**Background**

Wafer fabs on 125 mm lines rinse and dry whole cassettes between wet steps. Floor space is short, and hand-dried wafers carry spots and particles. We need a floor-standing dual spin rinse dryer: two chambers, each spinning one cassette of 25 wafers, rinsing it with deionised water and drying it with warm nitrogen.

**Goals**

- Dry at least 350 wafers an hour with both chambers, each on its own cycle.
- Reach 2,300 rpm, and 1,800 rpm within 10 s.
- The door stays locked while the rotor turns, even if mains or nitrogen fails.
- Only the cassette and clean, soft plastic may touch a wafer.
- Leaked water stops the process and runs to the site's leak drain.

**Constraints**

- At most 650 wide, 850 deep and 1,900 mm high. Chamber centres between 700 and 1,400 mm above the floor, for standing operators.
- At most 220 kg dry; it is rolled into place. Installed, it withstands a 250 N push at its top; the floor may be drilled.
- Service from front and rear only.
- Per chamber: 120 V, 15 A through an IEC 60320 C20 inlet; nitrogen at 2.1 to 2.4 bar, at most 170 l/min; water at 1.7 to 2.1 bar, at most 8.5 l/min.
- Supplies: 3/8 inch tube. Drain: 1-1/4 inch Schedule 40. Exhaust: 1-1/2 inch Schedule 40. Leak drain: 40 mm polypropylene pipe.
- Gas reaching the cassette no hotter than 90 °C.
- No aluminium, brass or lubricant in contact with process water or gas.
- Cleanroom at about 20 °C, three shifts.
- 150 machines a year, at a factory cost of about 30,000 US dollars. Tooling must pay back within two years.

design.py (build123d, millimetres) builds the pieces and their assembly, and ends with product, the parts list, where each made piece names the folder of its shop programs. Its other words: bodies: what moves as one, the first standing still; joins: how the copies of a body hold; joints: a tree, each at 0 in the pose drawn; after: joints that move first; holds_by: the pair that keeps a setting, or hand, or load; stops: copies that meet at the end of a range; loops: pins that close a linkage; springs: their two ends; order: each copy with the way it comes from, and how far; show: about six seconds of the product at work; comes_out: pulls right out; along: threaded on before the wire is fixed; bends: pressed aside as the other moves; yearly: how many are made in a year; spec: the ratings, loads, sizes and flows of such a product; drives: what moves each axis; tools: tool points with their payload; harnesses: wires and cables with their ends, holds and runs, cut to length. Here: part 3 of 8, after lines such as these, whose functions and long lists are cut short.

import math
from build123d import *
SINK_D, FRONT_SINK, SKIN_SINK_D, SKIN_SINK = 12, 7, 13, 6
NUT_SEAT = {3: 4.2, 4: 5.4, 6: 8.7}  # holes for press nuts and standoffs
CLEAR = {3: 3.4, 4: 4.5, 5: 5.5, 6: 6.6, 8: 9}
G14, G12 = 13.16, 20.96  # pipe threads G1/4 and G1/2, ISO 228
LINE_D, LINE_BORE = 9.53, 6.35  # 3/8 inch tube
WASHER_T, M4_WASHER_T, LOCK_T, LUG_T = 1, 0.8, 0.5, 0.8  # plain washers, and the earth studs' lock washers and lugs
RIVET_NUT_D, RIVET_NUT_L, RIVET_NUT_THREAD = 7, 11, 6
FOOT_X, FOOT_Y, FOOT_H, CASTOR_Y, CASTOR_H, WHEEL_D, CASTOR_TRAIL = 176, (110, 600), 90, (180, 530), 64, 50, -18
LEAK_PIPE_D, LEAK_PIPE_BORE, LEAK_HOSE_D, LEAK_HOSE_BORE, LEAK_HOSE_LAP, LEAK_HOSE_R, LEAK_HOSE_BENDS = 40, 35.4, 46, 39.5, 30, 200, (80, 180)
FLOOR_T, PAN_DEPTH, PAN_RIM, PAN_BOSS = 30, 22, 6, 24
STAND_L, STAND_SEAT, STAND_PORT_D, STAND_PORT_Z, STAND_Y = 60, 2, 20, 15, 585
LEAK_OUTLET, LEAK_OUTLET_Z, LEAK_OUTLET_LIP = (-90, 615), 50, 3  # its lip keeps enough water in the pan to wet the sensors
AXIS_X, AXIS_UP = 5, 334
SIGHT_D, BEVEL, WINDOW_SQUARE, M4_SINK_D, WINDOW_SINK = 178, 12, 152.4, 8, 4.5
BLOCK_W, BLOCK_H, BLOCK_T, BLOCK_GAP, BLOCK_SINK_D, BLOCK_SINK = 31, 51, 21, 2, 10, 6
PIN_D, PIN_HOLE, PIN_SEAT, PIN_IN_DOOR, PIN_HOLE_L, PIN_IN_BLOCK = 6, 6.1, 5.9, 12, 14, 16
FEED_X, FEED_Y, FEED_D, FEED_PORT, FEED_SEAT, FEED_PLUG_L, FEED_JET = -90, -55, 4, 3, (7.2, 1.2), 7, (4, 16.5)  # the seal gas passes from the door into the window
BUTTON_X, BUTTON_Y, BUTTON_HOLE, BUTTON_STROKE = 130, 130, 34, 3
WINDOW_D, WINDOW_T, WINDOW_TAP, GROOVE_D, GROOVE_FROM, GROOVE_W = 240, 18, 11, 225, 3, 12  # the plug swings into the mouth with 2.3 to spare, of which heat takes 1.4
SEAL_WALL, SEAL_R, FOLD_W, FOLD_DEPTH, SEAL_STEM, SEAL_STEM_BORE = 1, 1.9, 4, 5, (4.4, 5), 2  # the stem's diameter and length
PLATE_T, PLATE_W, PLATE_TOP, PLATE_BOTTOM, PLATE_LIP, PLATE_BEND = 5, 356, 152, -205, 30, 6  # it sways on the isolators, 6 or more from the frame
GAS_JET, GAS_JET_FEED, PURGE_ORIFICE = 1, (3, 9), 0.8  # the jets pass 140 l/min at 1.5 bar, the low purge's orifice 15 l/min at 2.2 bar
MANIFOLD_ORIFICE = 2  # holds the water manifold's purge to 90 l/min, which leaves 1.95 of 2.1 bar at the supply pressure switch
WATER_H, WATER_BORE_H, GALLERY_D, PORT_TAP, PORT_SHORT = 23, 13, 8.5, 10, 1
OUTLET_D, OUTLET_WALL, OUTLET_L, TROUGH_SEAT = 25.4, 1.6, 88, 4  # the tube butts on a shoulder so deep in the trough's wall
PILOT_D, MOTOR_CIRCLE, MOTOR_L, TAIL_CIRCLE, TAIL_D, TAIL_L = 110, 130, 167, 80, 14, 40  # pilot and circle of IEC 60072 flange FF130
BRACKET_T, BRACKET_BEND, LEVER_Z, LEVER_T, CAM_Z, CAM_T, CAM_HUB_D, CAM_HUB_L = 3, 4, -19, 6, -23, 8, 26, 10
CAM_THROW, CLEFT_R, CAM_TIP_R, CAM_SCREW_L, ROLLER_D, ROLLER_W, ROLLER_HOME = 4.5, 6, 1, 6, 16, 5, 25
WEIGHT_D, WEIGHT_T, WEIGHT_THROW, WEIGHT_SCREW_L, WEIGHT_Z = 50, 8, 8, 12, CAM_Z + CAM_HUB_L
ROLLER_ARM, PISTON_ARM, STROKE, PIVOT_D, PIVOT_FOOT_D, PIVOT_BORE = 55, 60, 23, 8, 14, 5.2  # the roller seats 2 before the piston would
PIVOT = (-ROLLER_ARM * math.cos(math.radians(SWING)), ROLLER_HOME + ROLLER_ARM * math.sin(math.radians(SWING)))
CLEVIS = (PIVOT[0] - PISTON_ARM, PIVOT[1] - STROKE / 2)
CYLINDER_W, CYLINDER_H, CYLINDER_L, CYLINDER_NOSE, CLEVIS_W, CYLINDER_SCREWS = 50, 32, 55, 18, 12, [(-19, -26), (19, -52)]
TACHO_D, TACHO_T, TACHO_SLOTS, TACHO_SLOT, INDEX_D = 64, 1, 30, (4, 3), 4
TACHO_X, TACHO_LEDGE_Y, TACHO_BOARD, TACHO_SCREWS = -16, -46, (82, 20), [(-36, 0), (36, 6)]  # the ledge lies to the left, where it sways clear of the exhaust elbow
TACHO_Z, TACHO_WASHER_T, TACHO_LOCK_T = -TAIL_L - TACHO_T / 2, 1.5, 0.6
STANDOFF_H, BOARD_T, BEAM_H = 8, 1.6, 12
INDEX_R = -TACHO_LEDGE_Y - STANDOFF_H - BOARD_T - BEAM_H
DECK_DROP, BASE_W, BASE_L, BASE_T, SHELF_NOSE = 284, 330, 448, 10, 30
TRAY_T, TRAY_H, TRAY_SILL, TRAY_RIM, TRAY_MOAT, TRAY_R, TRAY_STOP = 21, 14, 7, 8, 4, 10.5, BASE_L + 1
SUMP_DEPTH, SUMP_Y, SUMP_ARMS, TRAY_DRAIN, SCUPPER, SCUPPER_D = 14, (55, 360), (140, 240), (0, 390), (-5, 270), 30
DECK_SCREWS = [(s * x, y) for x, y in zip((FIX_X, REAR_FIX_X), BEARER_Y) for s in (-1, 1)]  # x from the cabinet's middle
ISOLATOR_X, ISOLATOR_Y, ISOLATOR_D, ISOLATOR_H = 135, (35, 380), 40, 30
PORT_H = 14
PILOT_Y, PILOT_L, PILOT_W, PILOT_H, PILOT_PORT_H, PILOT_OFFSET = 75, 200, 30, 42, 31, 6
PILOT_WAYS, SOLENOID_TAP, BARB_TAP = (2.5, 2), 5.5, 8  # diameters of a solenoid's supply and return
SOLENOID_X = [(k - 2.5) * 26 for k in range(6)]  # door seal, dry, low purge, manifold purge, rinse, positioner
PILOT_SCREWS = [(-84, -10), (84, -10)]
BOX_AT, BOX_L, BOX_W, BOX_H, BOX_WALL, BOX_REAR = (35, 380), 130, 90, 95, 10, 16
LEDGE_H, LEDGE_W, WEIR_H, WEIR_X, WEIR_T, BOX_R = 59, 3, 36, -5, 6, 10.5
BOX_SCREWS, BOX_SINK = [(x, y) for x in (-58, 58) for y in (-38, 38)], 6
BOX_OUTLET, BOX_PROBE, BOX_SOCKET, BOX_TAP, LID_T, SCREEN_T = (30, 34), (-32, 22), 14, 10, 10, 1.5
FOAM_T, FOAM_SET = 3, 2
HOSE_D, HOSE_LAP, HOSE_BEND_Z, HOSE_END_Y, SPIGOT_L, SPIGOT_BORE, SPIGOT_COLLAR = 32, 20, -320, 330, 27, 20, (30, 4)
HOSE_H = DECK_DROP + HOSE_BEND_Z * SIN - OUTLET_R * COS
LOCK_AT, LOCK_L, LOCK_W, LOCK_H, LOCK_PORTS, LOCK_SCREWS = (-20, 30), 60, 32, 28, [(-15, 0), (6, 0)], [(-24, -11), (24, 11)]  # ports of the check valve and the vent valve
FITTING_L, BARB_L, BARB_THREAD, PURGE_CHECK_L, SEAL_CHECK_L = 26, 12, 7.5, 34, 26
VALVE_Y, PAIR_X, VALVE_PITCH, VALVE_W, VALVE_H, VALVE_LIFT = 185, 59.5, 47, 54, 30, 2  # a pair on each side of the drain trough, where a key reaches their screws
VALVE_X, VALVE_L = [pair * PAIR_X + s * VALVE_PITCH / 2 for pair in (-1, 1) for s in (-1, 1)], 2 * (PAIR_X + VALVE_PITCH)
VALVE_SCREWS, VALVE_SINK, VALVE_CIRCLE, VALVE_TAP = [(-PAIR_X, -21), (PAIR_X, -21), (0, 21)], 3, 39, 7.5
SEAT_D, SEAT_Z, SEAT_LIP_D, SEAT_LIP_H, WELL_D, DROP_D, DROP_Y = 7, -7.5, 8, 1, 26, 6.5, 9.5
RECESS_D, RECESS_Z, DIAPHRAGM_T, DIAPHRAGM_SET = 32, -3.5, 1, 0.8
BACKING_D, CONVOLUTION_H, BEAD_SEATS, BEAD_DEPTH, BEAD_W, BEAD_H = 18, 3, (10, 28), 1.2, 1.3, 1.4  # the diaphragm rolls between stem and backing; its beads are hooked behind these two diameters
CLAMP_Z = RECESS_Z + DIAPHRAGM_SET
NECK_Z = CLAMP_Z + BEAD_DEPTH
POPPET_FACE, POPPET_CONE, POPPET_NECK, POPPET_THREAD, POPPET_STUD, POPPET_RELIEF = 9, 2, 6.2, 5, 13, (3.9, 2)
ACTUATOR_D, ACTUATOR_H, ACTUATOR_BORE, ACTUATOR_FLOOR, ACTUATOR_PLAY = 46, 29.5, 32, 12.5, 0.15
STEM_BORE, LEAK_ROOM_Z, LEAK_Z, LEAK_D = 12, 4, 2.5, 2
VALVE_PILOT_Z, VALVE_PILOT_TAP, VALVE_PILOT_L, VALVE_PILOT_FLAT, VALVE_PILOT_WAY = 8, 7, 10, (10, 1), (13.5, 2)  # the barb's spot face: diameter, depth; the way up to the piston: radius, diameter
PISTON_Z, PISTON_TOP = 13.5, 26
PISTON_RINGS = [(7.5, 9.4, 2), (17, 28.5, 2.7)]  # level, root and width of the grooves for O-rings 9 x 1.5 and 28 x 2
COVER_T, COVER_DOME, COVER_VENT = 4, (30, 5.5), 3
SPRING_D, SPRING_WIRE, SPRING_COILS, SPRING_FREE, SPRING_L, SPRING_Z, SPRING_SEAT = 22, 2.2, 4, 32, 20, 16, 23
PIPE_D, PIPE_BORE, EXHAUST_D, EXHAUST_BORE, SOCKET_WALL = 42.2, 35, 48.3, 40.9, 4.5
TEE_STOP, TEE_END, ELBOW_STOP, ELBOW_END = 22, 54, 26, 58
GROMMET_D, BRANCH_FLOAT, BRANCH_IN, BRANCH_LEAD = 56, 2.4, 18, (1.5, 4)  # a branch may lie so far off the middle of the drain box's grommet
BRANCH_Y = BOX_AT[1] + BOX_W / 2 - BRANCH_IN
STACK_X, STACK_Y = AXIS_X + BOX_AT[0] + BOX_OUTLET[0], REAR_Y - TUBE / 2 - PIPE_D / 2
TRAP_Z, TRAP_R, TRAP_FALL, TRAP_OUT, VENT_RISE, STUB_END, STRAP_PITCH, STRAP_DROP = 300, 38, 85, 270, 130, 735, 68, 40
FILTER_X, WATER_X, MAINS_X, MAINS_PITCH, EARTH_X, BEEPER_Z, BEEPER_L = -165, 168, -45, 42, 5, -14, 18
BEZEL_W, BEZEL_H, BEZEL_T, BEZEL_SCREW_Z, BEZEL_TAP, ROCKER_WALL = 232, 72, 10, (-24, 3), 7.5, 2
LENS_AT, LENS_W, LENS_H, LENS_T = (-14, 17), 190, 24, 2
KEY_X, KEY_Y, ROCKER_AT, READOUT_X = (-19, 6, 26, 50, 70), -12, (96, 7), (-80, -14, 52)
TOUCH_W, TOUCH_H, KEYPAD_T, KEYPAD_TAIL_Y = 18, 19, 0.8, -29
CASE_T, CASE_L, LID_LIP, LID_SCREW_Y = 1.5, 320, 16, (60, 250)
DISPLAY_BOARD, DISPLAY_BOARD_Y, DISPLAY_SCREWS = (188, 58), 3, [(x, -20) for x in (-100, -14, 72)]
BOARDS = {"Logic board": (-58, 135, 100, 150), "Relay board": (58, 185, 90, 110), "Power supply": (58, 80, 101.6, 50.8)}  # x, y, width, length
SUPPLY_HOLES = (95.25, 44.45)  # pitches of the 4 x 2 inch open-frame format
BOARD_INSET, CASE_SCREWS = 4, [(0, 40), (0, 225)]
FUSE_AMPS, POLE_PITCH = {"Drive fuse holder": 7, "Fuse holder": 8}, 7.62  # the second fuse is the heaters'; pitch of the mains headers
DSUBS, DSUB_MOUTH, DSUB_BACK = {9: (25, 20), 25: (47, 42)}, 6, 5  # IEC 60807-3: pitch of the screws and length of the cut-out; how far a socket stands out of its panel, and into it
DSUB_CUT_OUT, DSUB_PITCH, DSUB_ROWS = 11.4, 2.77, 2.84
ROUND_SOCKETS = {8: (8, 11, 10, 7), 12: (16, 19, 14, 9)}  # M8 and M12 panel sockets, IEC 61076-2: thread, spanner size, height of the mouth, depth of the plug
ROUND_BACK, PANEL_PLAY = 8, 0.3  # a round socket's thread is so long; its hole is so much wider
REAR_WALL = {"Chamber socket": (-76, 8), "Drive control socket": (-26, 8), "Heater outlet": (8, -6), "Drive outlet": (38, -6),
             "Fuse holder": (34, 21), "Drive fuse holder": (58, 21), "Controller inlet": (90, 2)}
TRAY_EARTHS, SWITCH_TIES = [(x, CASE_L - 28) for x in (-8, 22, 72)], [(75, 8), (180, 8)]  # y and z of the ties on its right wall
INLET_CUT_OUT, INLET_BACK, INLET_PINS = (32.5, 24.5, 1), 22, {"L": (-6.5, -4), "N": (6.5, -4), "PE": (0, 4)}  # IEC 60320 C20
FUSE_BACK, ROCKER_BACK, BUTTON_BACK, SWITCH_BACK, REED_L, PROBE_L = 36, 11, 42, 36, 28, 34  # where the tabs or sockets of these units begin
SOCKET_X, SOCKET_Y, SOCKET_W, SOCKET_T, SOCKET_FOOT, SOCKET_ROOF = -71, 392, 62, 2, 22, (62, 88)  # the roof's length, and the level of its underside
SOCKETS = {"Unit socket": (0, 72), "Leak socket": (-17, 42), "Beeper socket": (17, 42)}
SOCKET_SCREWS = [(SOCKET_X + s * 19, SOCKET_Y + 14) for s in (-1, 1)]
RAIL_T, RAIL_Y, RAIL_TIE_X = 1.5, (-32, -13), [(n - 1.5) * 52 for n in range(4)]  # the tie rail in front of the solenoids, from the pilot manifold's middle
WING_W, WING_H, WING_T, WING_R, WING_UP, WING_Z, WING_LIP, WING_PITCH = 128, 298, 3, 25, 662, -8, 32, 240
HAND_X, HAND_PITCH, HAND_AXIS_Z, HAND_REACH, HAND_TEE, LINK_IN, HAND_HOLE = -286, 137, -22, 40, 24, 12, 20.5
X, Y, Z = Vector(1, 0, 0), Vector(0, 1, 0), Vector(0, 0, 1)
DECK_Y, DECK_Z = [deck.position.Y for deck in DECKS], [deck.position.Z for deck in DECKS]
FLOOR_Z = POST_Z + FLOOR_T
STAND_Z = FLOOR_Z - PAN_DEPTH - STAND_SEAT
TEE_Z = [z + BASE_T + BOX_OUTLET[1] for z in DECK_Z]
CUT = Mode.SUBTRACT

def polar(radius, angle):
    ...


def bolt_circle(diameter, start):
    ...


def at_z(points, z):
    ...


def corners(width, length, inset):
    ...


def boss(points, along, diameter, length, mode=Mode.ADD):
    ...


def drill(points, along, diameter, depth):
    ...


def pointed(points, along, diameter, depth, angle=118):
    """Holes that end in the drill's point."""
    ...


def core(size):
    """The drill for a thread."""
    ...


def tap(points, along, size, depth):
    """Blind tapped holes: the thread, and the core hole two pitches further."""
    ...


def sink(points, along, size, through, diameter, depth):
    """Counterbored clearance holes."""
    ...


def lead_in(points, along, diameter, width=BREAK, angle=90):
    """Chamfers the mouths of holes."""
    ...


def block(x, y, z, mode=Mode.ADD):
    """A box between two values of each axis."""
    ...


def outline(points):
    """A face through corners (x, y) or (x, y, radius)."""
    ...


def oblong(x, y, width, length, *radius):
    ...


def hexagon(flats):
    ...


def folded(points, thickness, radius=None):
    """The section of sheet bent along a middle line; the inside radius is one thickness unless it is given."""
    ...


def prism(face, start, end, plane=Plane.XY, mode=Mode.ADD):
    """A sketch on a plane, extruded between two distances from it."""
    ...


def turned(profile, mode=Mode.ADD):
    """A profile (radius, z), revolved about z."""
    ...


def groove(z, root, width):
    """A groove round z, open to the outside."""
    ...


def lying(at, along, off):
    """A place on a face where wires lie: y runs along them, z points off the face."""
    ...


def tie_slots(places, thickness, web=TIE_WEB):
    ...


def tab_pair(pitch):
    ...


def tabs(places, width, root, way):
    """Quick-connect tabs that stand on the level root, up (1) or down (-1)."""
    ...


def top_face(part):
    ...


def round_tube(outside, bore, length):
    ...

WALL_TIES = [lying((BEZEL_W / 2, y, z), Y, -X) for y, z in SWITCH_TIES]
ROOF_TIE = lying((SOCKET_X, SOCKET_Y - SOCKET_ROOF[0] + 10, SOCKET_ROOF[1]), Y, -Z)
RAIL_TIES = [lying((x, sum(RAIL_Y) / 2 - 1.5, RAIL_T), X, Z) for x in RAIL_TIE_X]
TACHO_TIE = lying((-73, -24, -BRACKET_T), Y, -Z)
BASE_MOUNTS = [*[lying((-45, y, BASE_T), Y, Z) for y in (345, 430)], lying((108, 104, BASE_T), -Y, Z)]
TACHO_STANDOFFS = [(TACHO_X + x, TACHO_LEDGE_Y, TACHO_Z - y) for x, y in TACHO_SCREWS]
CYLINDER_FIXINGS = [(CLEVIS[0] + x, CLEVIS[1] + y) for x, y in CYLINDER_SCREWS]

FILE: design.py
def make_positioner_bracket():
    t, left, low, ledge = BRACKET_T, CLEVIS[0] - CYLINDER_W / 2 - 2, TACHO_LEDGE_Y + 9, [TACHO_X + s * TACHO_BOARD[0] / 2 for s in (-1, 1)]
    with BuildPart() as p:
        prism(outline([(left, low, 5), (42, low, 5), (42, 50, 10), (left, 50, 10)]), 0, -t)
        prism(folded([(low + t, -t / 2), (TACHO_LEDGE_Y + t / 2, -t / 2), (TACHO_LEDGE_Y + t / 2, TACHO_Z - 12)], t, BRACKET_BEND), ledge[0] - 1, ledge[1] + 1, Plane.YZ)
        drill([(0, 0)], -Z, 20, t)
        drill(bolt_circle(TAIL_CIRCLE, 45), -Z, CLEAR[5], t)
        drill([PIVOT], -Z, PIVOT_BORE, t)
        drill(CYLINDER_FIXINGS, -Z, CLEAR[4], t)
        drill(TACHO_STANDOFFS, Y, NUT_SEAT[3], t)
        tie_slots([TACHO_TIE], t)
    return p.part


def cam_track():
    """A heart of two arcs a side. The roller's push passes 3.8 or more beside the axis and turns the rotor toward the cleft, but on the tip:
    within 0.7 degrees of upside down it stalls. The index beam then stays dark, and the controller jogs the motor and tries again."""
    small = math.hypot(CAM_THROW, ROLLER_HOME + CAM_THROW) - ROLLER_D / 2
    large, widest = small + 2 * CAM_THROW, (small + CAM_THROW, -CAM_THROW)
    cleft, tip = ((0, s * math.sqrt(r**2 - CAM_THROW**2) - CAM_THROW) for s, r in ((1, small), (-1, large)))
    with BuildSketch(mode=Mode.PRIVATE) as heart:
        with BuildLine():
            RadiusArc(cleft, widest, small)
            RadiusArc(widest, tip, large)
            mirror(about=Plane.YZ)
        make_face()
        for corner, radius in ((cleft, CLEFT_R), (tip, CAM_TIP_R)):
            fillet(heart.vertices().sort_by_distance(corner)[0], radius)
    return heart.face()


def make_cam():  # z = 0 on the face toward the motor
    with BuildPart() as p:
        prism(cam_track(), 0, -CAM_T)
        boss([(0, 0, CAM_HUB_L)], -Z, CAM_HUB_D, CAM_HUB_L + CAM_Z + TAIL_L)
        drill([(0, 0, CAM_HUB_L)], -Z, TAIL_D, TAIL_L)
        drill([(0, 0, CAM_HUB_L / 2)], X, 5, CAM_HUB_D / 2)
    return p.part


def make_counterweight():  # balances the cam
    with BuildPart() as p:
        boss([(0, 0)], Z, WEIGHT_D, WEIGHT_T)
        drill([(0, -WEIGHT_THROW)], Z, TAIL_D, WEIGHT_T)
        drill([(0, -WEIGHT_THROW, WEIGHT_T / 2)], X, 5, WEIGHT_D / 2)
    return p.part


def make_lever():  # origin at its pivot
    with BuildPart() as p:
        with BuildSketch():
            add(outline([(-PISTON_ARM - 8, -6, 4), (0, -9, 40), (ROLLER_ARM + 6, -6, 5), (ROLLER_ARM + 6, 6, 5), (0, 9, 40), (-PISTON_ARM - 8, 6, 4)]))
            with Locations((-PISTON_ARM - 0.5, 0)):
                SlotCenterToCenter(3, 4.1, mode=CUT)
        extrude(amount=LEVER_T / 2, both=True)
        drill([(0, 0, LEVER_T / 2)], -Z, PIVOT_D, LEVER_T)
        drill([(ROLLER_ARM, 0, LEVER_T / 2)], -Z, 5, LEVER_T)
    return p.part


PIVOT_SHOULDER = -LEVER_Z - LEVER_T / 2 - BRACKET_T
PIVOT_L = PIVOT_SHOULDER + LEVER_T + 0.2


def make_pivot_post():
    with BuildPart() as p:
        boss([(0, 0)], Z, PIVOT_FOOT_D, PIVOT_SHOULDER)
        boss([(0, 0)], Z, PIVOT_D - 0.06, PIVOT_L)
        drill([(0, 0)], Z, PIVOT_BORE, PIVOT_L)
    return p.part


def make_tachometer_disc():
    with BuildPart() as p:
        with BuildSketch():
            Circle(TACHO_D / 2)
            add(Face(Wire.make_circle(TAIL_D / 2 + 0.1)) - oblong(TAIL_D / 2 + 1.1, 0, 4, TAIL_D), mode=CUT)  # fits the shaft's flat
            with PolarLocations(TACHO_D / 2, TACHO_SLOTS):
                Rectangle(2 * TACHO_SLOT[0], TACHO_SLOT[1], mode=CUT)
            with Locations((0, -INDEX_R)):
                Circle(INDEX_D / 2, mode=CUT)
        extrude(amount=TACHO_T)
    return p.part


# ---- Deck
BASE_FIXINGS = [(x - AXIS_X, y) for x, y in DECK_SCREWS]
ISOLATORS = [(s * ISOLATOR_X, y) for s in (-1, 1) for y in ISOLATOR_Y]
VALVE_FIXINGS = [(x, VALVE_Y + y) for x, y in VALVE_SCREWS]
PILOT_FIXINGS = [(x, PILOT_Y + y) for x, y in PILOT_SCREWS]
LOCK_FIXINGS = [(LOCK_AT[0] + x, LOCK_AT[1] + y) for x, y in LOCK_SCREWS]
BOX_FIXINGS = [(BOX_AT[0] + x, BOX_AT[1] + y) for x, y in BOX_SCREWS]
BOX_ROOM = (0, (BOX_WALL - BOX_REAR) / 2, BOX_L - 2 * BOX_WALL, BOX_W - BOX_WALL - BOX_REAR)
BOX_SUMP = (*BOX_ROOM[:2], BOX_ROOM[2] - 2 * LEDGE_W, BOX_ROOM[3] - 2 * LEDGE_W)
BOX_WELLS = [((a + b) / 2, BOX_SUMP[1], b - a, BOX_SUMP[3]) for a, b in ((-BOX_SUMP[2] / 2, WEIR_X - WEIR_T / 2), (WEIR_X + WEIR_T / 2, BOX_SUMP[2] / 2))]
INLET_MOUTH, OUTLET_MOUTH, PROBE_MOUTH = (-BOX_AT[0], -BOX_W / 2, HOSE_H - BASE_T), (BOX_OUTLET[0], BOX_W / 2, BOX_OUTLET[1]), (BOX_PROBE[0], BOX_W / 2, BOX_PROBE[1])
INLET_SEAT, OUTLET_SEAT, OUTLET_WAY = (OUTLET_D + 0.1, BOX_WALL + LEDGE_W), (GROMMET_D, BOX_SOCKET), (PIPE_D + 2 * BRANCH_FLOAT, 2 * BOX_REAR)  # diameter, depth


def make_unit_base():
    with BuildPart() as p:
        prism(oblong(0, BASE_L / 2, BASE_W, BASE_L, 10), 0, BASE_T)
        drill(BASE_FIXINGS, Z, CLEAR[5], BASE_T)
        drill(ISOLATORS, Z, 8, BASE_T)
        drill(VALVE_FIXINGS + PILOT_FIXINGS + LOCK_FIXINGS + SOCKET_SCREWS, Z, 4, BASE_T)
        drill([at.position for at in BASE_MOUNTS], -Z, 4, BASE_T)
        sink(BOX_FIXINGS, Z, 4, BASE_T, M4_SINK_D, BOX_SINK)
        drill([SCUPPER], Z, SCUPPER_D, BASE_T)
    return p.part


def dsub_cut_out(place, ways, thickness):
    pitch, length = DSUBS[ways]
    prism(oblong(0, 0, length, DSUB_CUT_OUT, 2), 0, -thickness, Plane(place), CUT)
    drill([(place * Pos(s * pitch / 2, 0)).position for s in (-1, 1)], -Plane(place).z_dir, 3.1, thickness)


SOCKET_PLACES = {name: lying((SOCKET_X + x, SOCKET_Y, z), Z, Y) for name, (x, z) in SOCKETS.items()}


def make_socket_bracket():  # axes as the deck's
    t, (roof_l, roof_z) = SOCKET_T, SOCKET_ROOF
    wall, foot, roof = SOCKET_Y - t / 2, BASE_T + t / 2, roof_z + t / 2
    with BuildPart() as p:
        prism(folded([(SOCKET_Y + SOCKET_FOOT, foot), (wall, foot), (wall, roof), (SOCKET_Y - roof_l, roof)], t), SOCKET_X - SOCKET_W / 2, SOCKET_X + SOCKET_W / 2, Plane.YZ)
        drill(at_z(SOCKET_SCREWS, BASE_T), Z, CLEAR[4], t)
        dsub_cut_out(SOCKET_PLACES["Unit socket"], 25, t)
        drill([SOCKET_PLACES[name].position for name in ("Leak socket", "Beeper socket")], -Y, ROUND_SOCKETS[8][0] + PANEL_PLAY, t)
        tie_slots([ROOF_TIE], t)
    return p.part


def make_tie_rail():
    """It lies under the pilot manifold's two screws."""
    (front, rear), (screw_x, screw_y) = RAIL_Y, PILOT_SCREWS[1]
    half = [(screw_x + 7, front, 3), (screw_x + 7, screw_y + 6, 3), (screw_x - 6, screw_y + 6, 3), (screw_x - 6, rear, 2)]
    with BuildPart() as p:
        prism(outline(half + [(-x, y, r) for x, y, r in reversed(half)]), 0, RAIL_T)
        drill(PILOT_SCREWS, Z, CLEAR[4], RAIL_T)
        tie_slots(RAIL_TIES, RAIL_T)
    return p.part


GAS_OUTLETS, PILOT_OUTLETS = [(x, PILOT_W / 2, PORT_H) for x in VALVE_X[:3]], [(x, PILOT_W / 2, PILOT_PORT_H) for x in SOLENOID_X]
SOLENOID_SEATS, SOLENOID_RETURNS = ([(x, y, PILOT_H) for x in SOLENOID_X] for y in (0, PILOT_OFFSET))


def ports(mouths, along, depth):
    """G1/4, drilled on into a gallery at that depth."""
    drill(mouths, along, G14, PORT_TAP)
    pointed(mouths, along, core(G14), depth - PORT_SHORT, 140)


def make_pilot_manifold():
    """One gallery feeds the three gas valves at the rear and six solenoids on top."""
    with BuildPart() as p:
        prism(oblong(0, 0, PILOT_L, PILOT_W), 0, PILOT_H)
        drill([(-PILOT_L / 2, 0, PORT_H)], X, GALLERY_D, PILOT_L)
        for s in (-1, 1):
            tap([(s * PILOT_L / 2, 0, PORT_H)], X * -s, G14, PORT_TAP)
        ports(GAS_OUTLETS, -Y, PILOT_W / 2)
        tap(SOLENOID_SEATS, -Z, 5, SOLENOID_TAP)
        drill(SOLENOID_SEATS, -Z, PILOT_WAYS[0], PILOT_H - PORT_H)
        drill(PILOT_OUTLETS, -Y, 5, BARB_TAP)
        pointed(PILOT_OUTLETS, -Y, core(5), PILOT_W / 2 - PILOT_OFFSET + PILOT_WAYS[1], 140)
        drill(SOLENOID_RETURNS, -Z, PILOT_WAYS[1], PILOT_H - PILOT_PORT_H)
        drill(PILOT_SCREWS, Z, CLEAR[4], PILOT_H)
    return p.part


def make_lock_block():
    """Its gallery traps the door seal's gas between a check valve and a normally shut vent valve, and shows it to a pressure switch."""
    left, seats = [(-LOCK_L / 2, 0, PORT_H)], at_z(LOCK_PORTS, LOCK_H)
    with BuildPart() as p:
        prism(oblong(0, 0, LOCK_L, LOCK_W), 0, LOCK_H)
        drill(left, X, core(5), LOCK_L)
        drill(left, X, 5, BARB_TAP)
        tap([(LOCK_L / 2, 0, PORT_H)], -X, G14, PORT_TAP)
        tap(seats, -Z, 5, BARB_TAP)
        drill(seats, -Z, PILOT_WAYS[0], LOCK_H - PORT_H)
        drill(LOCK_SCREWS, Z, CLEAR[4], LOCK_H)
    return p.part


def make_drain_box():
    """Water falls through the screen into the probe's well and runs over a weir to the outlet."""
    with BuildPart() as p:
        prism(oblong(0, 0, BOX_L, BOX_W, 2), 0, BOX_H)
        prism(oblong(*BOX_ROOM, BOX_R), LEDGE_H, BOX_H, mode=CUT)
        prism(oblong(*BOX_SUMP, BOX_R), WEIR_H, LEDGE_H, mode=CUT)
        for well in BOX_WELLS:
            prism(oblong(*well, BOX_R), BOX_WALL, WEIR_H, mode=CUT)
        drill([INLET_MOUTH], Y, *INLET_SEAT)
        drill([OUTLET_MOUTH], -Y, *OUTLET_SEAT)
        lead_in([OUTLET_MOUTH], -Y, OUTLET_SEAT[0])
        drill([OUTLET_MOUTH], -Y, *OUTLET_WAY)
        drill([PROBE_MOUTH], -Y, G12, 2 * BOX_REAR)
        tap(BOX_SCREWS, Z, 4, BOX_TAP)
        tap(at_z(BOX_SCREWS, BOX_H), -Z, 4, BOX_TAP)
    return p.part


def make_drain_lid():
    with BuildPart() as p:
        prism(oblong(0, 0, BOX_L, BOX_W, 2), 0, LID_T)
        drill(BOX_SCREWS, Z, CLEAR[4], LID_T)
    return p.part


def make_lid_gasket():  # closed-cell EPDM sponge
    with BuildPart() as p:
        prism(oblong(0, 0, BOX_L, BOX_W, 2), 0, FOAM_T)
        prism(oblong(*BOX_ROOM, BOX_R), 0, FOAM_T, mode=CUT)
        drill(BOX_SCREWS, Z, CLEAR[4], FOAM_T)
    return p.part


def make_drain_screen():  # catches broken wafers
    x, y, length, width = BOX_ROOM
    with BuildPart() as p:
        with BuildSketch():
            with Locations((x, y)):
                RectangleRounded(length - 1, width - 1, BOX_R)
                with GridLocations(8, 8, 12, 6):
                    Circle(2, mode=CUT)
        extrude(amount=SCREEN_T)
    return p.part


def make_hose_spigot():
    r, bore, collar, height = OUTLET_D / 2, SPIGOT_BORE / 2, SPIGOT_COLLAR[0] / 2, SPIGOT_COLLAR[1]
    with BuildPart() as p:
        turned([(bore, -BOX_WALL), (r - 0.5, -BOX_WALL), (r, 1 - BOX_WALL), (r, 0), (collar, 0), (collar, height), (r, height), (r, SPIGOT_L - 2), (r - 1, SPIGOT_L), (bore, SPIGOT_L)])
    return p.part


# ---- Process valves
VALVE_PORT_Z = PORT_H - VALVE_H
VALVE_SEATS, VALVE_DROPS = ([(x, y) for x in VALVE_X] for y in (0, DROP_Y))
VALVE_INLETS, VALVE_OUTLETS = [(x, -VALVE_W / 2, VALVE_PORT_Z) for x in VALVE_X], [(s * PAIR_X, VALVE_W / 2, VALVE_PORT_Z) for s in (-1, 1)]
GALLERY_MOUTHS, GALLERY_L = [(s * VALVE_L / 2, DROP_Y, VALVE_PORT_Z) for s in (-1, 1)], VALVE_L / 2 + VALVE_X[1] + 4
COVER_SCREWS = [polar(VALVE_CIRCLE / 2, angle) for angle in (60, 120, 240, 300)]
COVER_TAPS = [(seat + x, y) for seat in VALVE_X for x, y in COVER_SCREWS]
VALVE_PILOT = (0, VALVE_PILOT_FLAT[1] - ACTUATOR_D / 2, VALVE_PILOT_Z)


def make_valve_block():
    """Each inlet rises through its seat into a well, which drains to a gallery: the left one leads to the gas manifold, the right one to the water manifold."""
    with BuildPart() as p:
        prism(oblong(0, 0, VALVE_L, VALVE_W, 3), 0, -VALVE_H)
        drill(VALVE_SEATS, -Z, RECESS_D, -RECESS_Z)
        drill(VALVE_SEATS, -Z, WELL_D, SEAT_LIP_H - SEAT_Z)
        boss(at_z(VALVE_SEATS, SEAT_Z), -Z, SEAT_LIP_D, SEAT_LIP_H)
        pointed(VALVE_SEATS, -Z, SEAT_D, SEAT_D / 2 - VALVE_PORT_Z, 140)
        drill(VALVE_DROPS, -Z, DROP_D, -VALVE_PORT_Z)
        tap(VALVE_INLETS, Y, G14, PORT_TAP)
        drill(VALVE_INLETS, Y, DROP_D, VALVE_W / 2)
        for mouth, along in zip(GALLERY_MOUTHS, (X, -X)):
            pointed([mouth], along, GALLERY_D, GALLERY_L, 140)
            tap([mouth], along, G14, PORT_TAP)
        ports(VALVE_OUTLETS, -Y, VALVE_W / 2 - DROP_Y)
        tap(COVER_TAPS, -Z, 3, VALVE_TAP)
        sink(VALVE_SCREWS, -Z, 4, VALVE_H, M4_SINK_D, VALVE_SINK)
    return p.part


def make_valve_diaphragm():
    """Moulded, with a bead at each edge and a convolution that takes the lift."""
    t, stem, backing, inner, outer = DIAPHRAGM_T, STEM_BORE / 2, BACKING_D / 2, BEAD_SEATS[0] / 2 - 0.1, BEAD_SEATS[1] / 2 + 0.1
    bead, crest = t + BEAD_H, t + CONVOLUTION_H
    with BuildPart() as p:
        turned([(inner - BEAD_W, 0), (stem + t, 0, 1.2), (stem + t, crest - t, 0.45), (backing - t, crest - t, 0.45), (backing - t, 0, 1.2), (outer + BEAD_W, 0),
                (outer + BEAD_W, bead, 0.5), (outer, bead, 0.5), (outer, t), (backing, t, 0.4), (backing, crest, 1.45), (stem, crest, 1.45), (stem, t, 0.4),
                (inner, t), (inner, bead, 0.5), (inner - BEAD_W, bead, 0.5)])
    return p.part


def make_valve_poppet():
    """It screws into the piston up to its neck, which sets the diaphragm's squeeze."""
    head, neck, stud, tip = STEM_BORE / 2, POPPET_NECK / 2, POPPET_THREAD / 2, CLAMP_Z + POPPET_STUD
    with BuildPart() as p:
        turned([(0, SEAT_Z), (POPPET_FACE / 2, SEAT_Z), (head, SEAT_Z + POPPET_CONE), (head, RECESS_Z), (neck, RECESS_Z), (neck, NECK_Z),
                (stud, NECK_Z), (stud, tip - 0.7), (stud - 0.7, tip), (0, tip)])
        groove(NECK_Z + POPPET_RELIEF[1] / 2, *POPPET_RELIEF)
    return p.part


def make_valve_piston():  # its rim stops on the cover
    stem, rim = (STEM_BORE - ACTUATOR_PLAY) / 2, (ACTUATOR_BORE - ACTUATOR_PLAY) / 2
    with BuildPart() as p:
        turned([(0, CLAMP_Z), (stem, CLAMP_Z, 0.5), (stem, PISTON_Z), (rim, PISTON_Z, 0.5), (rim, PISTON_TOP), (0, PISTON_TOP)])
        for ring in PISTON_RINGS:
            groove(*ring)
        drill([(0, 0, PISTON_TOP)], -Z, SPRING_SEAT, PISTON_TOP - SPRING_Z)
        tap([(0, 0, CLAMP_Z)], Z, POPPET_THREAD, POPPET_STUD + 1)
        drill([(0, 0, CLAMP_Z)], Z, BEAD_SEATS[0], BEAD_DEPTH)
    return p.part


def make_valve_cylinder():
    """Its spigot backs the diaphragm and clamps its rim. Pilot gas enters under the piston."""
    outside, spigot, well, guide, bore = ACTUATOR_D / 2, (RECESS_D - ACTUATOR_PLAY) / 2, BACKING_D / 2, STEM_BORE / 2, ACTUATOR_BORE / 2
    with BuildPart() as p:
        turned([(well, CLAMP_Z, 0.5), (BEAD_SEATS[1] / 2, CLAMP_Z), (BEAD_SEATS[1] / 2, NECK_Z), (spigot, NECK_Z), (spigot, 0), (outside, 0),
                (outside, ACTUATOR_H), (bore + 0.5, ACTUATOR_H), (bore, ACTUATOR_H - 1.5), (bore, ACTUATOR_FLOOR),
                (guide + 0.4, ACTUATOR_FLOOR), (guide, ACTUATOR_FLOOR - 1), (guide, LEAK_ROOM_Z), (well, LEAK_ROOM_Z)])
        drill(COVER_SCREWS, Z, CLEAR[3], ACTUATOR_H)
        drill([(0, -outside, VALVE_PILOT_Z)], Y, *VALVE_PILOT_FLAT)
        drill([VALVE_PILOT], Y, 5, VALVE_PILOT_TAP)
        pointed([VALVE_PILOT], Y, core(5), VALVE_PILOT_L, 140)
        drill([(0, -VALVE_PILOT_WAY[0], ACTUATOR_FLOOR)], -Z, VALVE_PILOT_WAY[1], ACTUATOR_FLOOR - VALVE_PILOT_Z)
        drill([(0, outside, LEAK_Z)], -Y, LEAK_D, outside - guide)
    return p.part


def make_valve_cover():  # seats the spring and vents its room
    outside, spigot, dome, flange = ACTUATOR_D / 2, (ACTUATOR_BORE - ACTUATOR_PLAY) / 2, COVER_DOME[0] / 2, ACTUATOR_H + COVER_T
    with BuildPart() as p:
        turned([(0, PISTON_TOP + VALVE_LIFT), (spigot, PISTON_TOP + VALVE_LIFT), (spigot, ACTUATOR_H), (outside, ACTUATOR_H), (outside, flange, 0.5), (dome, flange),
                (dome, flange + COVER_DOME[1], 1.5), (0, flange + COVER_DOME[1])])
        drill([(0, 0, SPRING_Z)], Z, SPRING_SEAT, SPRING_L)
        drill([(0, 0, flange)], Z, COVER_VENT, COVER_DOME[1])
        drill(at_z(COVER_SCREWS, ACTUATOR_H), Z, CLEAR[3], COVER_T)
    return p.part


def make_valve_spring():
    return round_tube(SPRING_D, SPRING_D - 2 * SPRING_WIRE, SPRING_L)


# ---- Drain stack
def branch_pipe(level):
    """Its front end, at z = 0, slides into the drain box's grommet."""
    r, (lead_depth, lead_length) = PIPE_D / 2, BRANCH_LEAD
    length = STACK_Y - TEE_STOP - DECK_Y[level] - BRANCH_Y
    with BuildPart() as p:
        turned([(PIPE_BORE / 2, 0), (r - lead_depth, 0), (r, lead_length), (r, length), (PIPE_BORE / 2, length)])
    return p.part


def make_upper_branch_pipe():
    return branch_pipe(0)


def make_lower_branch_pipe():
    return branch_pipe(1)


def make_riser_pipe():
    return round_tube(PIPE_D, PIPE_BORE, TEE_Z[0] - TEE_Z[1] - 2 * TEE_STOP)


def make_tail_pipe():
    return round_tube(PIPE_D, PIPE_BORE, TEE_Z[1] - TEE_STOP - TRAP_Z)


def make_vent_pipe():
    return round_tube(PIPE_D, PIPE_BORE, VENT_RISE - TEE_STOP - ELBOW_STOP)


def make_drain_stub():
    return round_tube(PIPE_D, PIPE_BORE, STUB_END - STACK_Y - TRAP_R)

def make_exhaust_stub():
    return round_tube(EXHAUST_D, EXHAUST_BORE, STUB_END - STACK_Y - ELBOW_STOP)


# ---- Controller
BOARD_HOLES = {name: corners(*BOARDS[name][2:], BOARD_INSET) for name in ("Logic board", "Relay board")} | {"Power supply": corners(*SUPPLY_HOLES, 0)}
BOARD_FIXINGS = [(x + dx, y + dy) for name, (x, y, _, _) in BOARDS.items() for dx, dy in BOARD_HOLES[name]]
WALL_PLACES = {name: lying((x, CASE_L, z), -X if name == "Controller inlet" else Z, Y) for name, (x, z) in REAR_WALL.items()}
INLET_SCREWS = [WALL_PLACES["Controller inlet"] * Pos(s * MAINS_PITCH / 2, 0) for s in (-1, 1)]
LENS_SEAT, LENS_WINDOW = (*LENS_AT, LENS_W + 0.4, LENS_H + 0.4, 3.2), (*LENS_AT, LENS_W - 5, LENS_H - 5, 2.5)  # x, y, width, height, corner radius
ROCKER_HOLE, ROCKER_RECESS, TAIL_SLOT = (*ROCKER_AT, 13, 19.3, 1.1), (*ROCKER_AT, 19, 26, 3.2), (KEY_X[2], KEYPAD_TAIL_Y, 16, 3, 1.4)
CASE_X, CASE_BOTTOM, LID_SCREW_Z = BEZEL_W / 2 + CASE_T, -BEZEL_H / 2 - CASE_T, BEZEL_H / 2 - 9


def make_bezel():
    with BuildPart() as p:
        prism(oblong(0, 0, BEZEL_W, BEZEL_H, 2), 0, -BEZEL_T)
        prism(oblong(*LENS_SEAT), 0, -LENS_T, mode=CUT)
        prism(oblong(*ROCKER_RECESS), -ROCKER_WALL, -BEZEL_T, mode=CUT)
        for opening in (LENS_WINDOW, ROCKER_HOLE, TAIL_SLOT):  # the last passes the keypad's tail, 6 under the keys and below the display board
            prism(oblong(*opening), 0, -BEZEL_T, mode=CUT)
        drill(DISPLAY_SCREWS, -Z, 3, BEZEL_T)
        for s in (-1, 1):
            tap([(s * BEZEL_W / 2, y, -BEZEL_T / 2) for y in BEZEL_SCREW_Z], X * -s, 3, BEZEL_TAP)
    return p.part


def make_display_lens():
    with BuildPart() as p:
        prism(oblong(0, 0, LENS_W, LENS_H, 3), 0, LENS_T)
    return p.part


def make_controller_tray():
    t, top = CASE_T, BEZEL_H / 2 - 2
    x, floor, rear = CASE_X - t / 2, CASE_BOTTOM + t / 2, CASE_L - t / 2
    with BuildPart() as p:
        prism(folded([(-x, top), (-x, floor), (x, floor), (x, top)], t), 0, 3 * t - CASE_L, Plane.XZ)
        prism(folded([(CASE_L - 4 * t, floor), (rear, floor), (rear, top)], t), 3 * t - CASE_X, CASE_X - 3 * t, Plane.YZ)
        drill(at_z(BOARD_FIXINGS, CASE_BOTTOM), Z, NUT_SEAT[3], t)
        drill(at_z(TRAY_EARTHS, CASE_BOTTOM), Z, 4, t)
        drill(at_z(CASE_SCREWS, CASE_BOTTOM), Z, NUT_SEAT[4], t)
        drill([(-CASE_X, BEZEL_T / 2, z) for z in BEZEL_SCREW_Z], X, CLEAR[3], 2 * CASE_X)
        drill([(-CASE_X, y, LID_SCREW_Z) for y in LID_SCREW_Y], X, NUT_SEAT[3], 2 * CASE_X)
        dsub_cut_out(WALL_PLACES["Chamber socket"], 25, t)
        dsub_cut_out(WALL_PLACES["Drive control socket"], 9, t)
        drill([WALL_PLACES[name].position for name in ("Heater outlet", "Drive outlet")], -Y, ROUND_SOCKETS[12][0] + PANEL_PLAY, t)
        drill([WALL_PLACES[name].position for name in FUSE_AMPS], -Y, 12 + PANEL_PLAY, t)
        prism(oblong(0, 0, *INLET_CUT_OUT), 0, -t, Plane(WALL_PLACES["Controller inlet"]), CUT)
        drill([at.position for at in INLET_SCREWS], -Y, NUT_SEAT[3], t)
        tie_slots(WALL_TIES, t)
    return p.part


def make_controller_lid():
    x, top = CASE_X + CASE_T / 2, (BEZEL_H + CASE_T) / 2
    with BuildPart() as p:
        prism(folded([(-x, top - LID_LIP), (-x, top), (x, top), (x, top - LID_LIP)], CASE_T), 0, -CASE_L, Plane.XZ)
        drill([(-CASE_X - CASE_T, y, LID_SCREW_Z) for y in LID_SCREW_Y], X, CLEAR[3], 2 * (CASE_X + CASE_T))
        with BuildSketch(Plane.XY.offset(BEZEL_H / 2)):
            with Locations(*[board[:2] for board in BOARDS.values()]), GridLocations(0, 8, 1, 7):  # vents over the boards
                SlotOverall(70, 3)
        extrude(amount=CASE_T, mode=CUT)
    return p.part


def bare_board(width, length, holes):
    with BuildPart() as p:
        prism(oblong(0, 0, width, length), 0, BOARD_T)
        drill(holes, Z, 3.2, BOARD_T)
    return p.part


def make_logic_board():
    return bare_board(*BOARDS["Logic board"][2:], BOARD_HOLES["Logic board"])


def make_relay_board():
    return bare_board(*BOARDS["Relay board"][2:], BOARD_HOLES["Relay board"])


def make_display_board():
    return bare_board(*DISPLAY_BOARD, [(x - LENS_AT[0], y - DISPLAY_BOARD_Y) for x, y in DISPLAY_SCREWS])


def make_tachometer_board():
    return bare_board(*TACHO_BOARD, TACHO_SCREWS)


# ---- Standard fasteners
def socket_screw(size, length):  # ISO 4762
    head, key = {3: (5.5, 2.5), 4: (7, 3), 5: (8.5, 4), 6: (10, 5), 8: (13, 6)}[size]
    with BuildPart() as p:
        turned([(0, -length), (size / 2, -length), (size / 2, 0), (head / 2, 0), (head / 2, 0.9 * size), (head / 2 - size / 10, size), (0, size)])
        prism(hexagon(key), size / 2, size, mode=CUT)
    return p.part


def dome_screw(size, length, head, height, key):
    with BuildPart() as p:
        turned([(0, -length), (size / 2, -length), (size / 2, 0), (head / 2, 0), (head / 2, height, 0.6 * height), (0, height)])
        prism(hexagon(key), 0.4 * height, height, mode=CUT)
    return p.part


def set_screw(size, length):  # ISO 4026
    with BuildPart() as p:
        turned([(0, -length), (size / 2 - 0.6, -length), (size / 2, 0.6 - length), (size / 2, 0), (0, 0)])
        prism(hexagon(size / 2), 0, -0.4 * length, mode=CUT)
    return p.part


def nut(size, flats, height):
    with BuildPart() as p:
        prism(hexagon(flats), 0, height)
        drill([(0, 0)], Z, size, height)
    return p.part


def dowel(diameter, length):
    with BuildPart() as p:
        boss([(0, 0)], Z, diameter, length)
        chamfer(p.edges().filter_by(GeomType.CIRCLE), 0.3)
    return p.part


def o_ring(bore, cord):
    with BuildPart() as p:
        Torus((bore + cord) / 2, cord / 2)
    return p.part


def clinch_nut(size):
    (body, height), shank = {3: (6.3, 1.5), 4: (7.9, 2), 6: (11, 4)}[size], NUT_SEAT[size] / 2
    with BuildPart() as p:
        turned([(size / 2, -0.9), (shank, -0.9), (shank, 0), (body / 2, 0), (body / 2, height), (size / 2, height)])
    return p.part


def standard(name):
    """A standard part by its name in the catalogue."""
    kind, size = name.split()
    sizes = [float(v) for v in size.lstrip("M").split("x")]
    return {"ISO4762": lambda: socket_screw(*sizes),
            "ISO7380": lambda: dome_screw(*sizes, *{4: (7.6, 2.2, 2.5), 5: (9.5, 2.75, 3), 6: (10.5, 3.3, 4)}[sizes[0]]),
            "ISO7045": lambda: dome_screw(*sizes, 5.6, 2.4, 2),
            "ISO4026": lambda: set_screw(*sizes),
            "ISO4035": lambda: nut(*sizes, 18, 6),
            "ISO7040": lambda: nut(*sizes, 8, 6.2),
            "ISO10511": lambda: nut(*sizes, 7, 5),
            "ISO7089": lambda: round_tube(*{4: (9, 4.3, M4_WASHER_T), 5: (10, 5.3, WASHER_T), 6: (12, 6.4, 1.6)}[sizes[0]]),
            "ISO2338": lambda: dowel(*sizes),
            "MAGNET": lambda: dowel(*sizes),
            "ORING": lambda: o_ring(*sizes),
            "STANDOFF": lambda: round_tube(4.2, *sizes),
            "STUD": lambda: dowel(*sizes),
            "CLINCH": lambda: clinch_nut(*sizes)}[kind]()


# ---- Bought units, to their catalogue sizes
def make_screw_cap():
    with BuildPart() as p:
        turned([(0, -1.8), (SINK_D / 2 + 0.05, -1.8), (SINK_D / 2 + 0.05, 0), (7.5, 0), (7.5, 2.5, 2), (0, 2.5)])
    return p.part


def make_rivet_nut():
    with BuildPart() as p:
        boss([(0, 0)], -Z, RIVET_NUT_D, RIVET_NUT_L)
        drill([(0, 0)], -Z, 5, RIVET_NUT_L)
        drill([(0, 0)], -Z, CLEAR[5], RIVET_NUT_L - RIVET_NUT_THREAD)
    return p.part


def make_levelling_foot():
    with BuildPart() as p:
        turned([(0, 0), (18, 0), (18, 4), (8, 11), (6, 11), (6, FOOT_H), (0, FOOT_H)])
        prism(hexagon(17), 11, 18)
    return p.part


def make_castor_fork():
    axle = (CASTOR_TRAIL, WHEEL_D / 2 - CASTOR_H)
    with BuildPart() as p:
        turned([(0, 15), (6, 15), (6, 0), (11, 0), (11, -3), (20, -3, 2), (20, -12), (0, -12)])
        for s in (-1, 1):
            prism(outline([(-15, -10), (15, -10), (axle[0] + 7, axle[1] - 8, 5), (axle[0] - 10, axle[1] - 8, 5)]), s * 10.5, s * 12.5, Plane.YZ)
        boss([(-14, *axle)], X, 6, 28)
    return p.part


def make_castor_wheel():
    with BuildPart() as p:
        turned([(3, -10), (WHEEL_D / 2, -10, 4), (WHEEL_D / 2, 10, 4), (3, 10)])
    return p.part


def tube_end(at, along, flats=17):
    """The nut of a compression fitting for 3/8 inch tube; at: its mouth."""
    prism(hexagon(flats), 0, -LINK_IN, Plane(Vector(at), z_dir=along))
    drill([at], -along, LINE_D, LINK_IN)


def make_hand_valve_body():  # z = 0 on the plate's face
    with BuildPart() as p:
        block((-14, 14), (-22, 22), (-WING_T, HAND_AXIS_Z - 14))
        boss([(0, 0, -WING_T)], Z, 20, WING_T + 9)
        boss([(0, -HAND_REACH, HAND_AXIS_Z)], Y, 14, 2 * HAND_REACH)
        for s in (-1, 1):
            tube_end((0, s * HAND_REACH, HAND_AXIS_Z), Y * s)
        drill([(0, -HAND_REACH, HAND_AXIS_Z)], Y, LINE_BORE, 2 * HAND_REACH)
        drill([(0, 0, HAND_AXIS_Z - 8)], Z, 16, 16)
        drill([(0, 0, HAND_AXIS_Z)], Z, 8.1, 40)
    return p.part


def stem_flat():
    return Face(Wire.make_circle(4)) - oblong(5, 0, 4, 8)


def make_hand_valve_plug():
    with BuildPart() as p:
        boss([(0, 0, HAND_AXIS_Z - 7.95)], Z, 15.94, 15.9)
        boss([(0, 0, HAND_AXIS_Z)], Z, 8, 11 - HAND_AXIS_Z)
        prism(stem_flat(), 11, 24)
        drill([(0, -8, HAND_AXIS_Z)], Y, LINE_BORE, 16)
    return p.part


def make_valve_handle():
    with BuildPart() as p:
        flank = [(6.5, -46, 3), (9.5, -4, 80), (8.5, 15, 30), (3, 33, 3)]
        prism(outline(flank + [(-x, y, r) for x, y, r in reversed(flank)]), 18, 32)
        fillet(top_face(p).edges(), 2.5)
        prism(outline([(-47, 17), (-10, 17), (-47, 25)]), -11, 11, Plane.YZ, CUT)
        boss([(0, 0, 11)], Z, 17.5, 9)
        prism(stem_flat(), 11, 24.5, mode=CUT)
    return p.part


def make_valve_nut():
    return nut(20, 26, 5)


def make_valve_link():
    return round_tube(LINE_D, LINE_BORE, HAND_PITCH / 2 - HAND_REACH - HAND_TEE + 2 * LINK_IN)


def make_nitrogen_tee():  # its branch is the nitrogen inlet
    with BuildPart() as p:
        boss([(0, -HAND_TEE, 0)], Y, 14, 2 * HAND_TEE)
        boss([(0, 0)], -Z, 13, HAND_TEE + 4)
        for way, reach in ((Y, HAND_TEE), (-Y, HAND_TEE), (-Z, HAND_TEE + 4)):
            tube_end(way * reach, way)
        drill([(0, -HAND_TEE, 0)], Y, LINE_BORE, 2 * HAND_TEE)
        drill([(0, 0)], -Z, LINE_BORE - 0.1, HAND_TEE)
    return p.part


def make_door_seal():
    """A closed tube that is stretched into the window's groove, where its own pressure seats it. Vented, as here, its crown lies folded in;
    about 0.8 bar rolls the fold out by 5, across the gap of 3.5 and into the bowl's channel."""
    root, crown, half, fold, t, feed = GROOVE_D / 2, WINDOW_D / 2, GROOVE_W / 2, FOLD_W / 2, SEAL_WALL, Vector(FEED_X, FEED_Y).normalized()
    outside = [(root, half, t), (crown, half, SEAL_R), (crown, fold, SEAL_R), (crown - FOLD_DEPTH, fold, t)]
    inside = [(root + t, half - t), (crown - t, half - t, SEAL_R - t), (crown - t, fold + t, SEAL_R - t), (crown - FOLD_DEPTH - t, fold + t, 2 * t)]
    with BuildPart() as p:
        for side, mode in ((outside, Mode.ADD), (inside, CUT)):
            turned(side + [(r, -z, *radius) for r, z, *radius in reversed(side)], mode)
        boss([feed * (root + t / 2)], -feed, *SEAL_STEM)
        drill([feed * (root + 1.2 * t)], -feed, SEAL_STEM_BORE, 2 * SEAL_STEM[1])
    return p.part


def make_hinge_pin():  # shut in between the floors of its two holes
    return dowel(PIN_D, PIN_IN_BLOCK + BLOCK_GAP + PIN_IN_DOOR)


BUTTON_TOP = 16


BUTTON_TABS, SWITCH_TABS, BEEPER_TABS, FUSE_TABS = (tab_pair(pitch) for pitch in (9, 10, 8, 7))
ROCKER_TABS = {"1": (-4, 0), "2": (4, 0)}


def make_button_body():  # z = 0 on the front plate
    with BuildPart() as p:
        turned([(0, -BUTTON_BACK), (10, -BUTTON_BACK), (10, -16), (11, -16), (11, 0), (14.5, 0), (14.5, BUTTON_TOP + 1, 1.5), (10.6, BUTTON_TOP + 1), (10.6, 8), (12, 8), (12, 6 - BUTTON_STROKE), (0, 6 - BUTTON_STROKE)])
        tabs(BUTTON_TABS, 2.8, -BUTTON_BACK, -1)
    return p.part


def make_button_cap():
    with BuildPart() as p:
        turned([(0, 6), (11.9, 6), (11.9, 8), (10.5, 8), (10.5, BUTTON_TOP, 1.5), (0, BUTTON_TOP)])
    return p.part


def make_button_nut():
    return nut(22, 27, 6)


def make_door_switch():
    with BuildPart() as p:
        boss([(0, 0)], -Z, 8, REED_L)
        drill([(0, 0, -REED_L)], Z, 6, ROUND_SOCKETS[8][3])
        prism(hexagon(11), -PLATE_T, -PLATE_T - 4)
    return p.part


def make_tube_fitting():  # G1/4 to 3/8 inch tube
    with BuildPart() as p:
        boss([(0, 0, -8)], Z, G14, 8 + FITTING_L)
        prism(hexagon(17), 0, 6)
        tube_end((0, 0, FITTING_L), Z)
        drill([(0, 0, -8)], Z, LINE_BORE, FITTING_L)
    return p.part


def orifice_fitting(bore):
    with BuildPart() as p:
        add(make_tube_fitting())
        add(round_tube(G14, bore, 2))
    return p.part


def make_purge_orifice():
    return orifice_fitting(PURGE_ORIFICE)


def make_manifold_orifice():
    return orifice_fitting(MANIFOLD_ORIFICE)


ELBOW_H = 13


def make_elbow_fitting():
    with BuildPart() as p:
        boss([(0, 0, -8)], Z, G14, 8)
        block((-8, 8), (-8, 8), (0, ELBOW_H + 8))
        boss([(0, 0, ELBOW_H)], Y, 13, FITTING_L)
        tube_end((0, FITTING_L, ELBOW_H), Y)
        drill([(0, 0, -8)], Z, 7, ELBOW_H + 12)
        drill([(0, 0, ELBOW_H)], Y, LINE_BORE, FITTING_L)
    return p.part


def make_port_plug():
    with BuildPart() as p:
        boss([(0, 0, -8)], Z, G14, 8)
        prism(hexagon(17), 0, 5)
    return p.part


def make_barb():  # M5 to 4 mm tube
    with BuildPart() as p:
        turned([(0, -BARB_THREAD), (2.5, -BARB_THREAD), (2.5, 3), (1.4, 3), (1.4, BARB_L - 4), (1.8, BARB_L - 4), (1.2, BARB_L), (0, BARB_L)])
        prism(hexagon(8), 0, 4)
        drill([(0, 0, -BARB_THREAD)], Z, 1.8, BARB_L + BARB_THREAD)
    return p.part


def make_seal_check_valve():
    with BuildPart() as p:
        turned([(0, -BARB_THREAD), (2.5, -BARB_THREAD), (2.5, 3), (1.4, 3), (1.4, SEAL_CHECK_L - 4), (1.8, SEAL_CHECK_L - 4), (1.2, SEAL_CHECK_L), (0, SEAL_CHECK_L)])
        prism(hexagon(10), 0, SEAL_CHECK_L - 8)
        drill([(0, 0, -BARB_THREAD)], Z, 1.8, SEAL_CHECK_L + BARB_THREAD)
    return p.part


def make_purge_check_valve():  # keeps water out of the gas; without its poppet
    with BuildPart() as p:
        boss([(0, 0, -8)], Z, G14, 8 + PURGE_CHECK_L)
        prism(hexagon(19), 0, PURGE_CHECK_L - 16)
        tube_end((0, 0, PURGE_CHECK_L), Z)
        drill([(0, 0, -8)], Z, LINE_BORE, PURGE_CHECK_L)
    return p.part


LINK_Y = PILOT_Y + PILOT_W / 2 + FITTING_L - LINK_IN


def make_gas_link():  # from the pilot manifold to the valve block; the two are fitted and taken out as one set
    return round_tube(LINE_D, LINE_BORE, VALVE_Y - VALVE_W / 2 - FITTING_L + LINK_IN - LINK_Y)


def make_purge_link():
    return round_tube(LINE_D, LINE_BORE, VALVE_Y - VALVE_W / 2 - PURGE_CHECK_L + LINK_IN - LINK_Y)


def bent_tube(outside, bore, stations, radius):
    """Through places (y, z), with its corners rounded."""
    with BuildPart() as p:
        with BuildLine(Plane.YZ) as path:
            FilletPolyline(*stations, radius=radius)
        with BuildSketch(Plane(path.line @ 0, z_dir=path.line % 0)):
            Circle(outside / 2)
            Circle(bore / 2, mode=CUT)
        sweep()
    return p.part


LEAK_HOSE_Z = STAND_Z + STAND_L - LEAK_HOSE_LAP
LEAK_HOSE_L = [z - TRAY_T - LEAK_HOSE_Z for z in DECK_Z]


def make_upper_leak_hose():  # it passes behind the lower chamber's motor
    top, drain, (first, second) = LEAK_HOSE_L[0], DECK_Y[0] + TRAY_DRAIN[1] - STAND_Y, LEAK_HOSE_BENDS
    return bent_tube(LEAK_HOSE_D, LEAK_HOSE_BORE, [(0, 0), (0, top - second), (drain, top - first), (drain, top)], LEAK_HOSE_R)


def make_lower_leak_hose():
    return round_tube(LEAK_HOSE_D, LEAK_HOSE_BORE, LEAK_HOSE_L[1])


def make_leak_outlet():  # the site's leak drain goes on behind the cabinet
    return bent_tube(LEAK_PIPE_D, LEAK_PIPE_BORE, [(0, FLOOR_Z - PAN_DEPTH + LEAK_OUTLET_LIP - LEAK_OUTLET_Z), (0, 0), (STUB_END - LEAK_OUTLET[1], 0)], LEAK_PIPE_D)
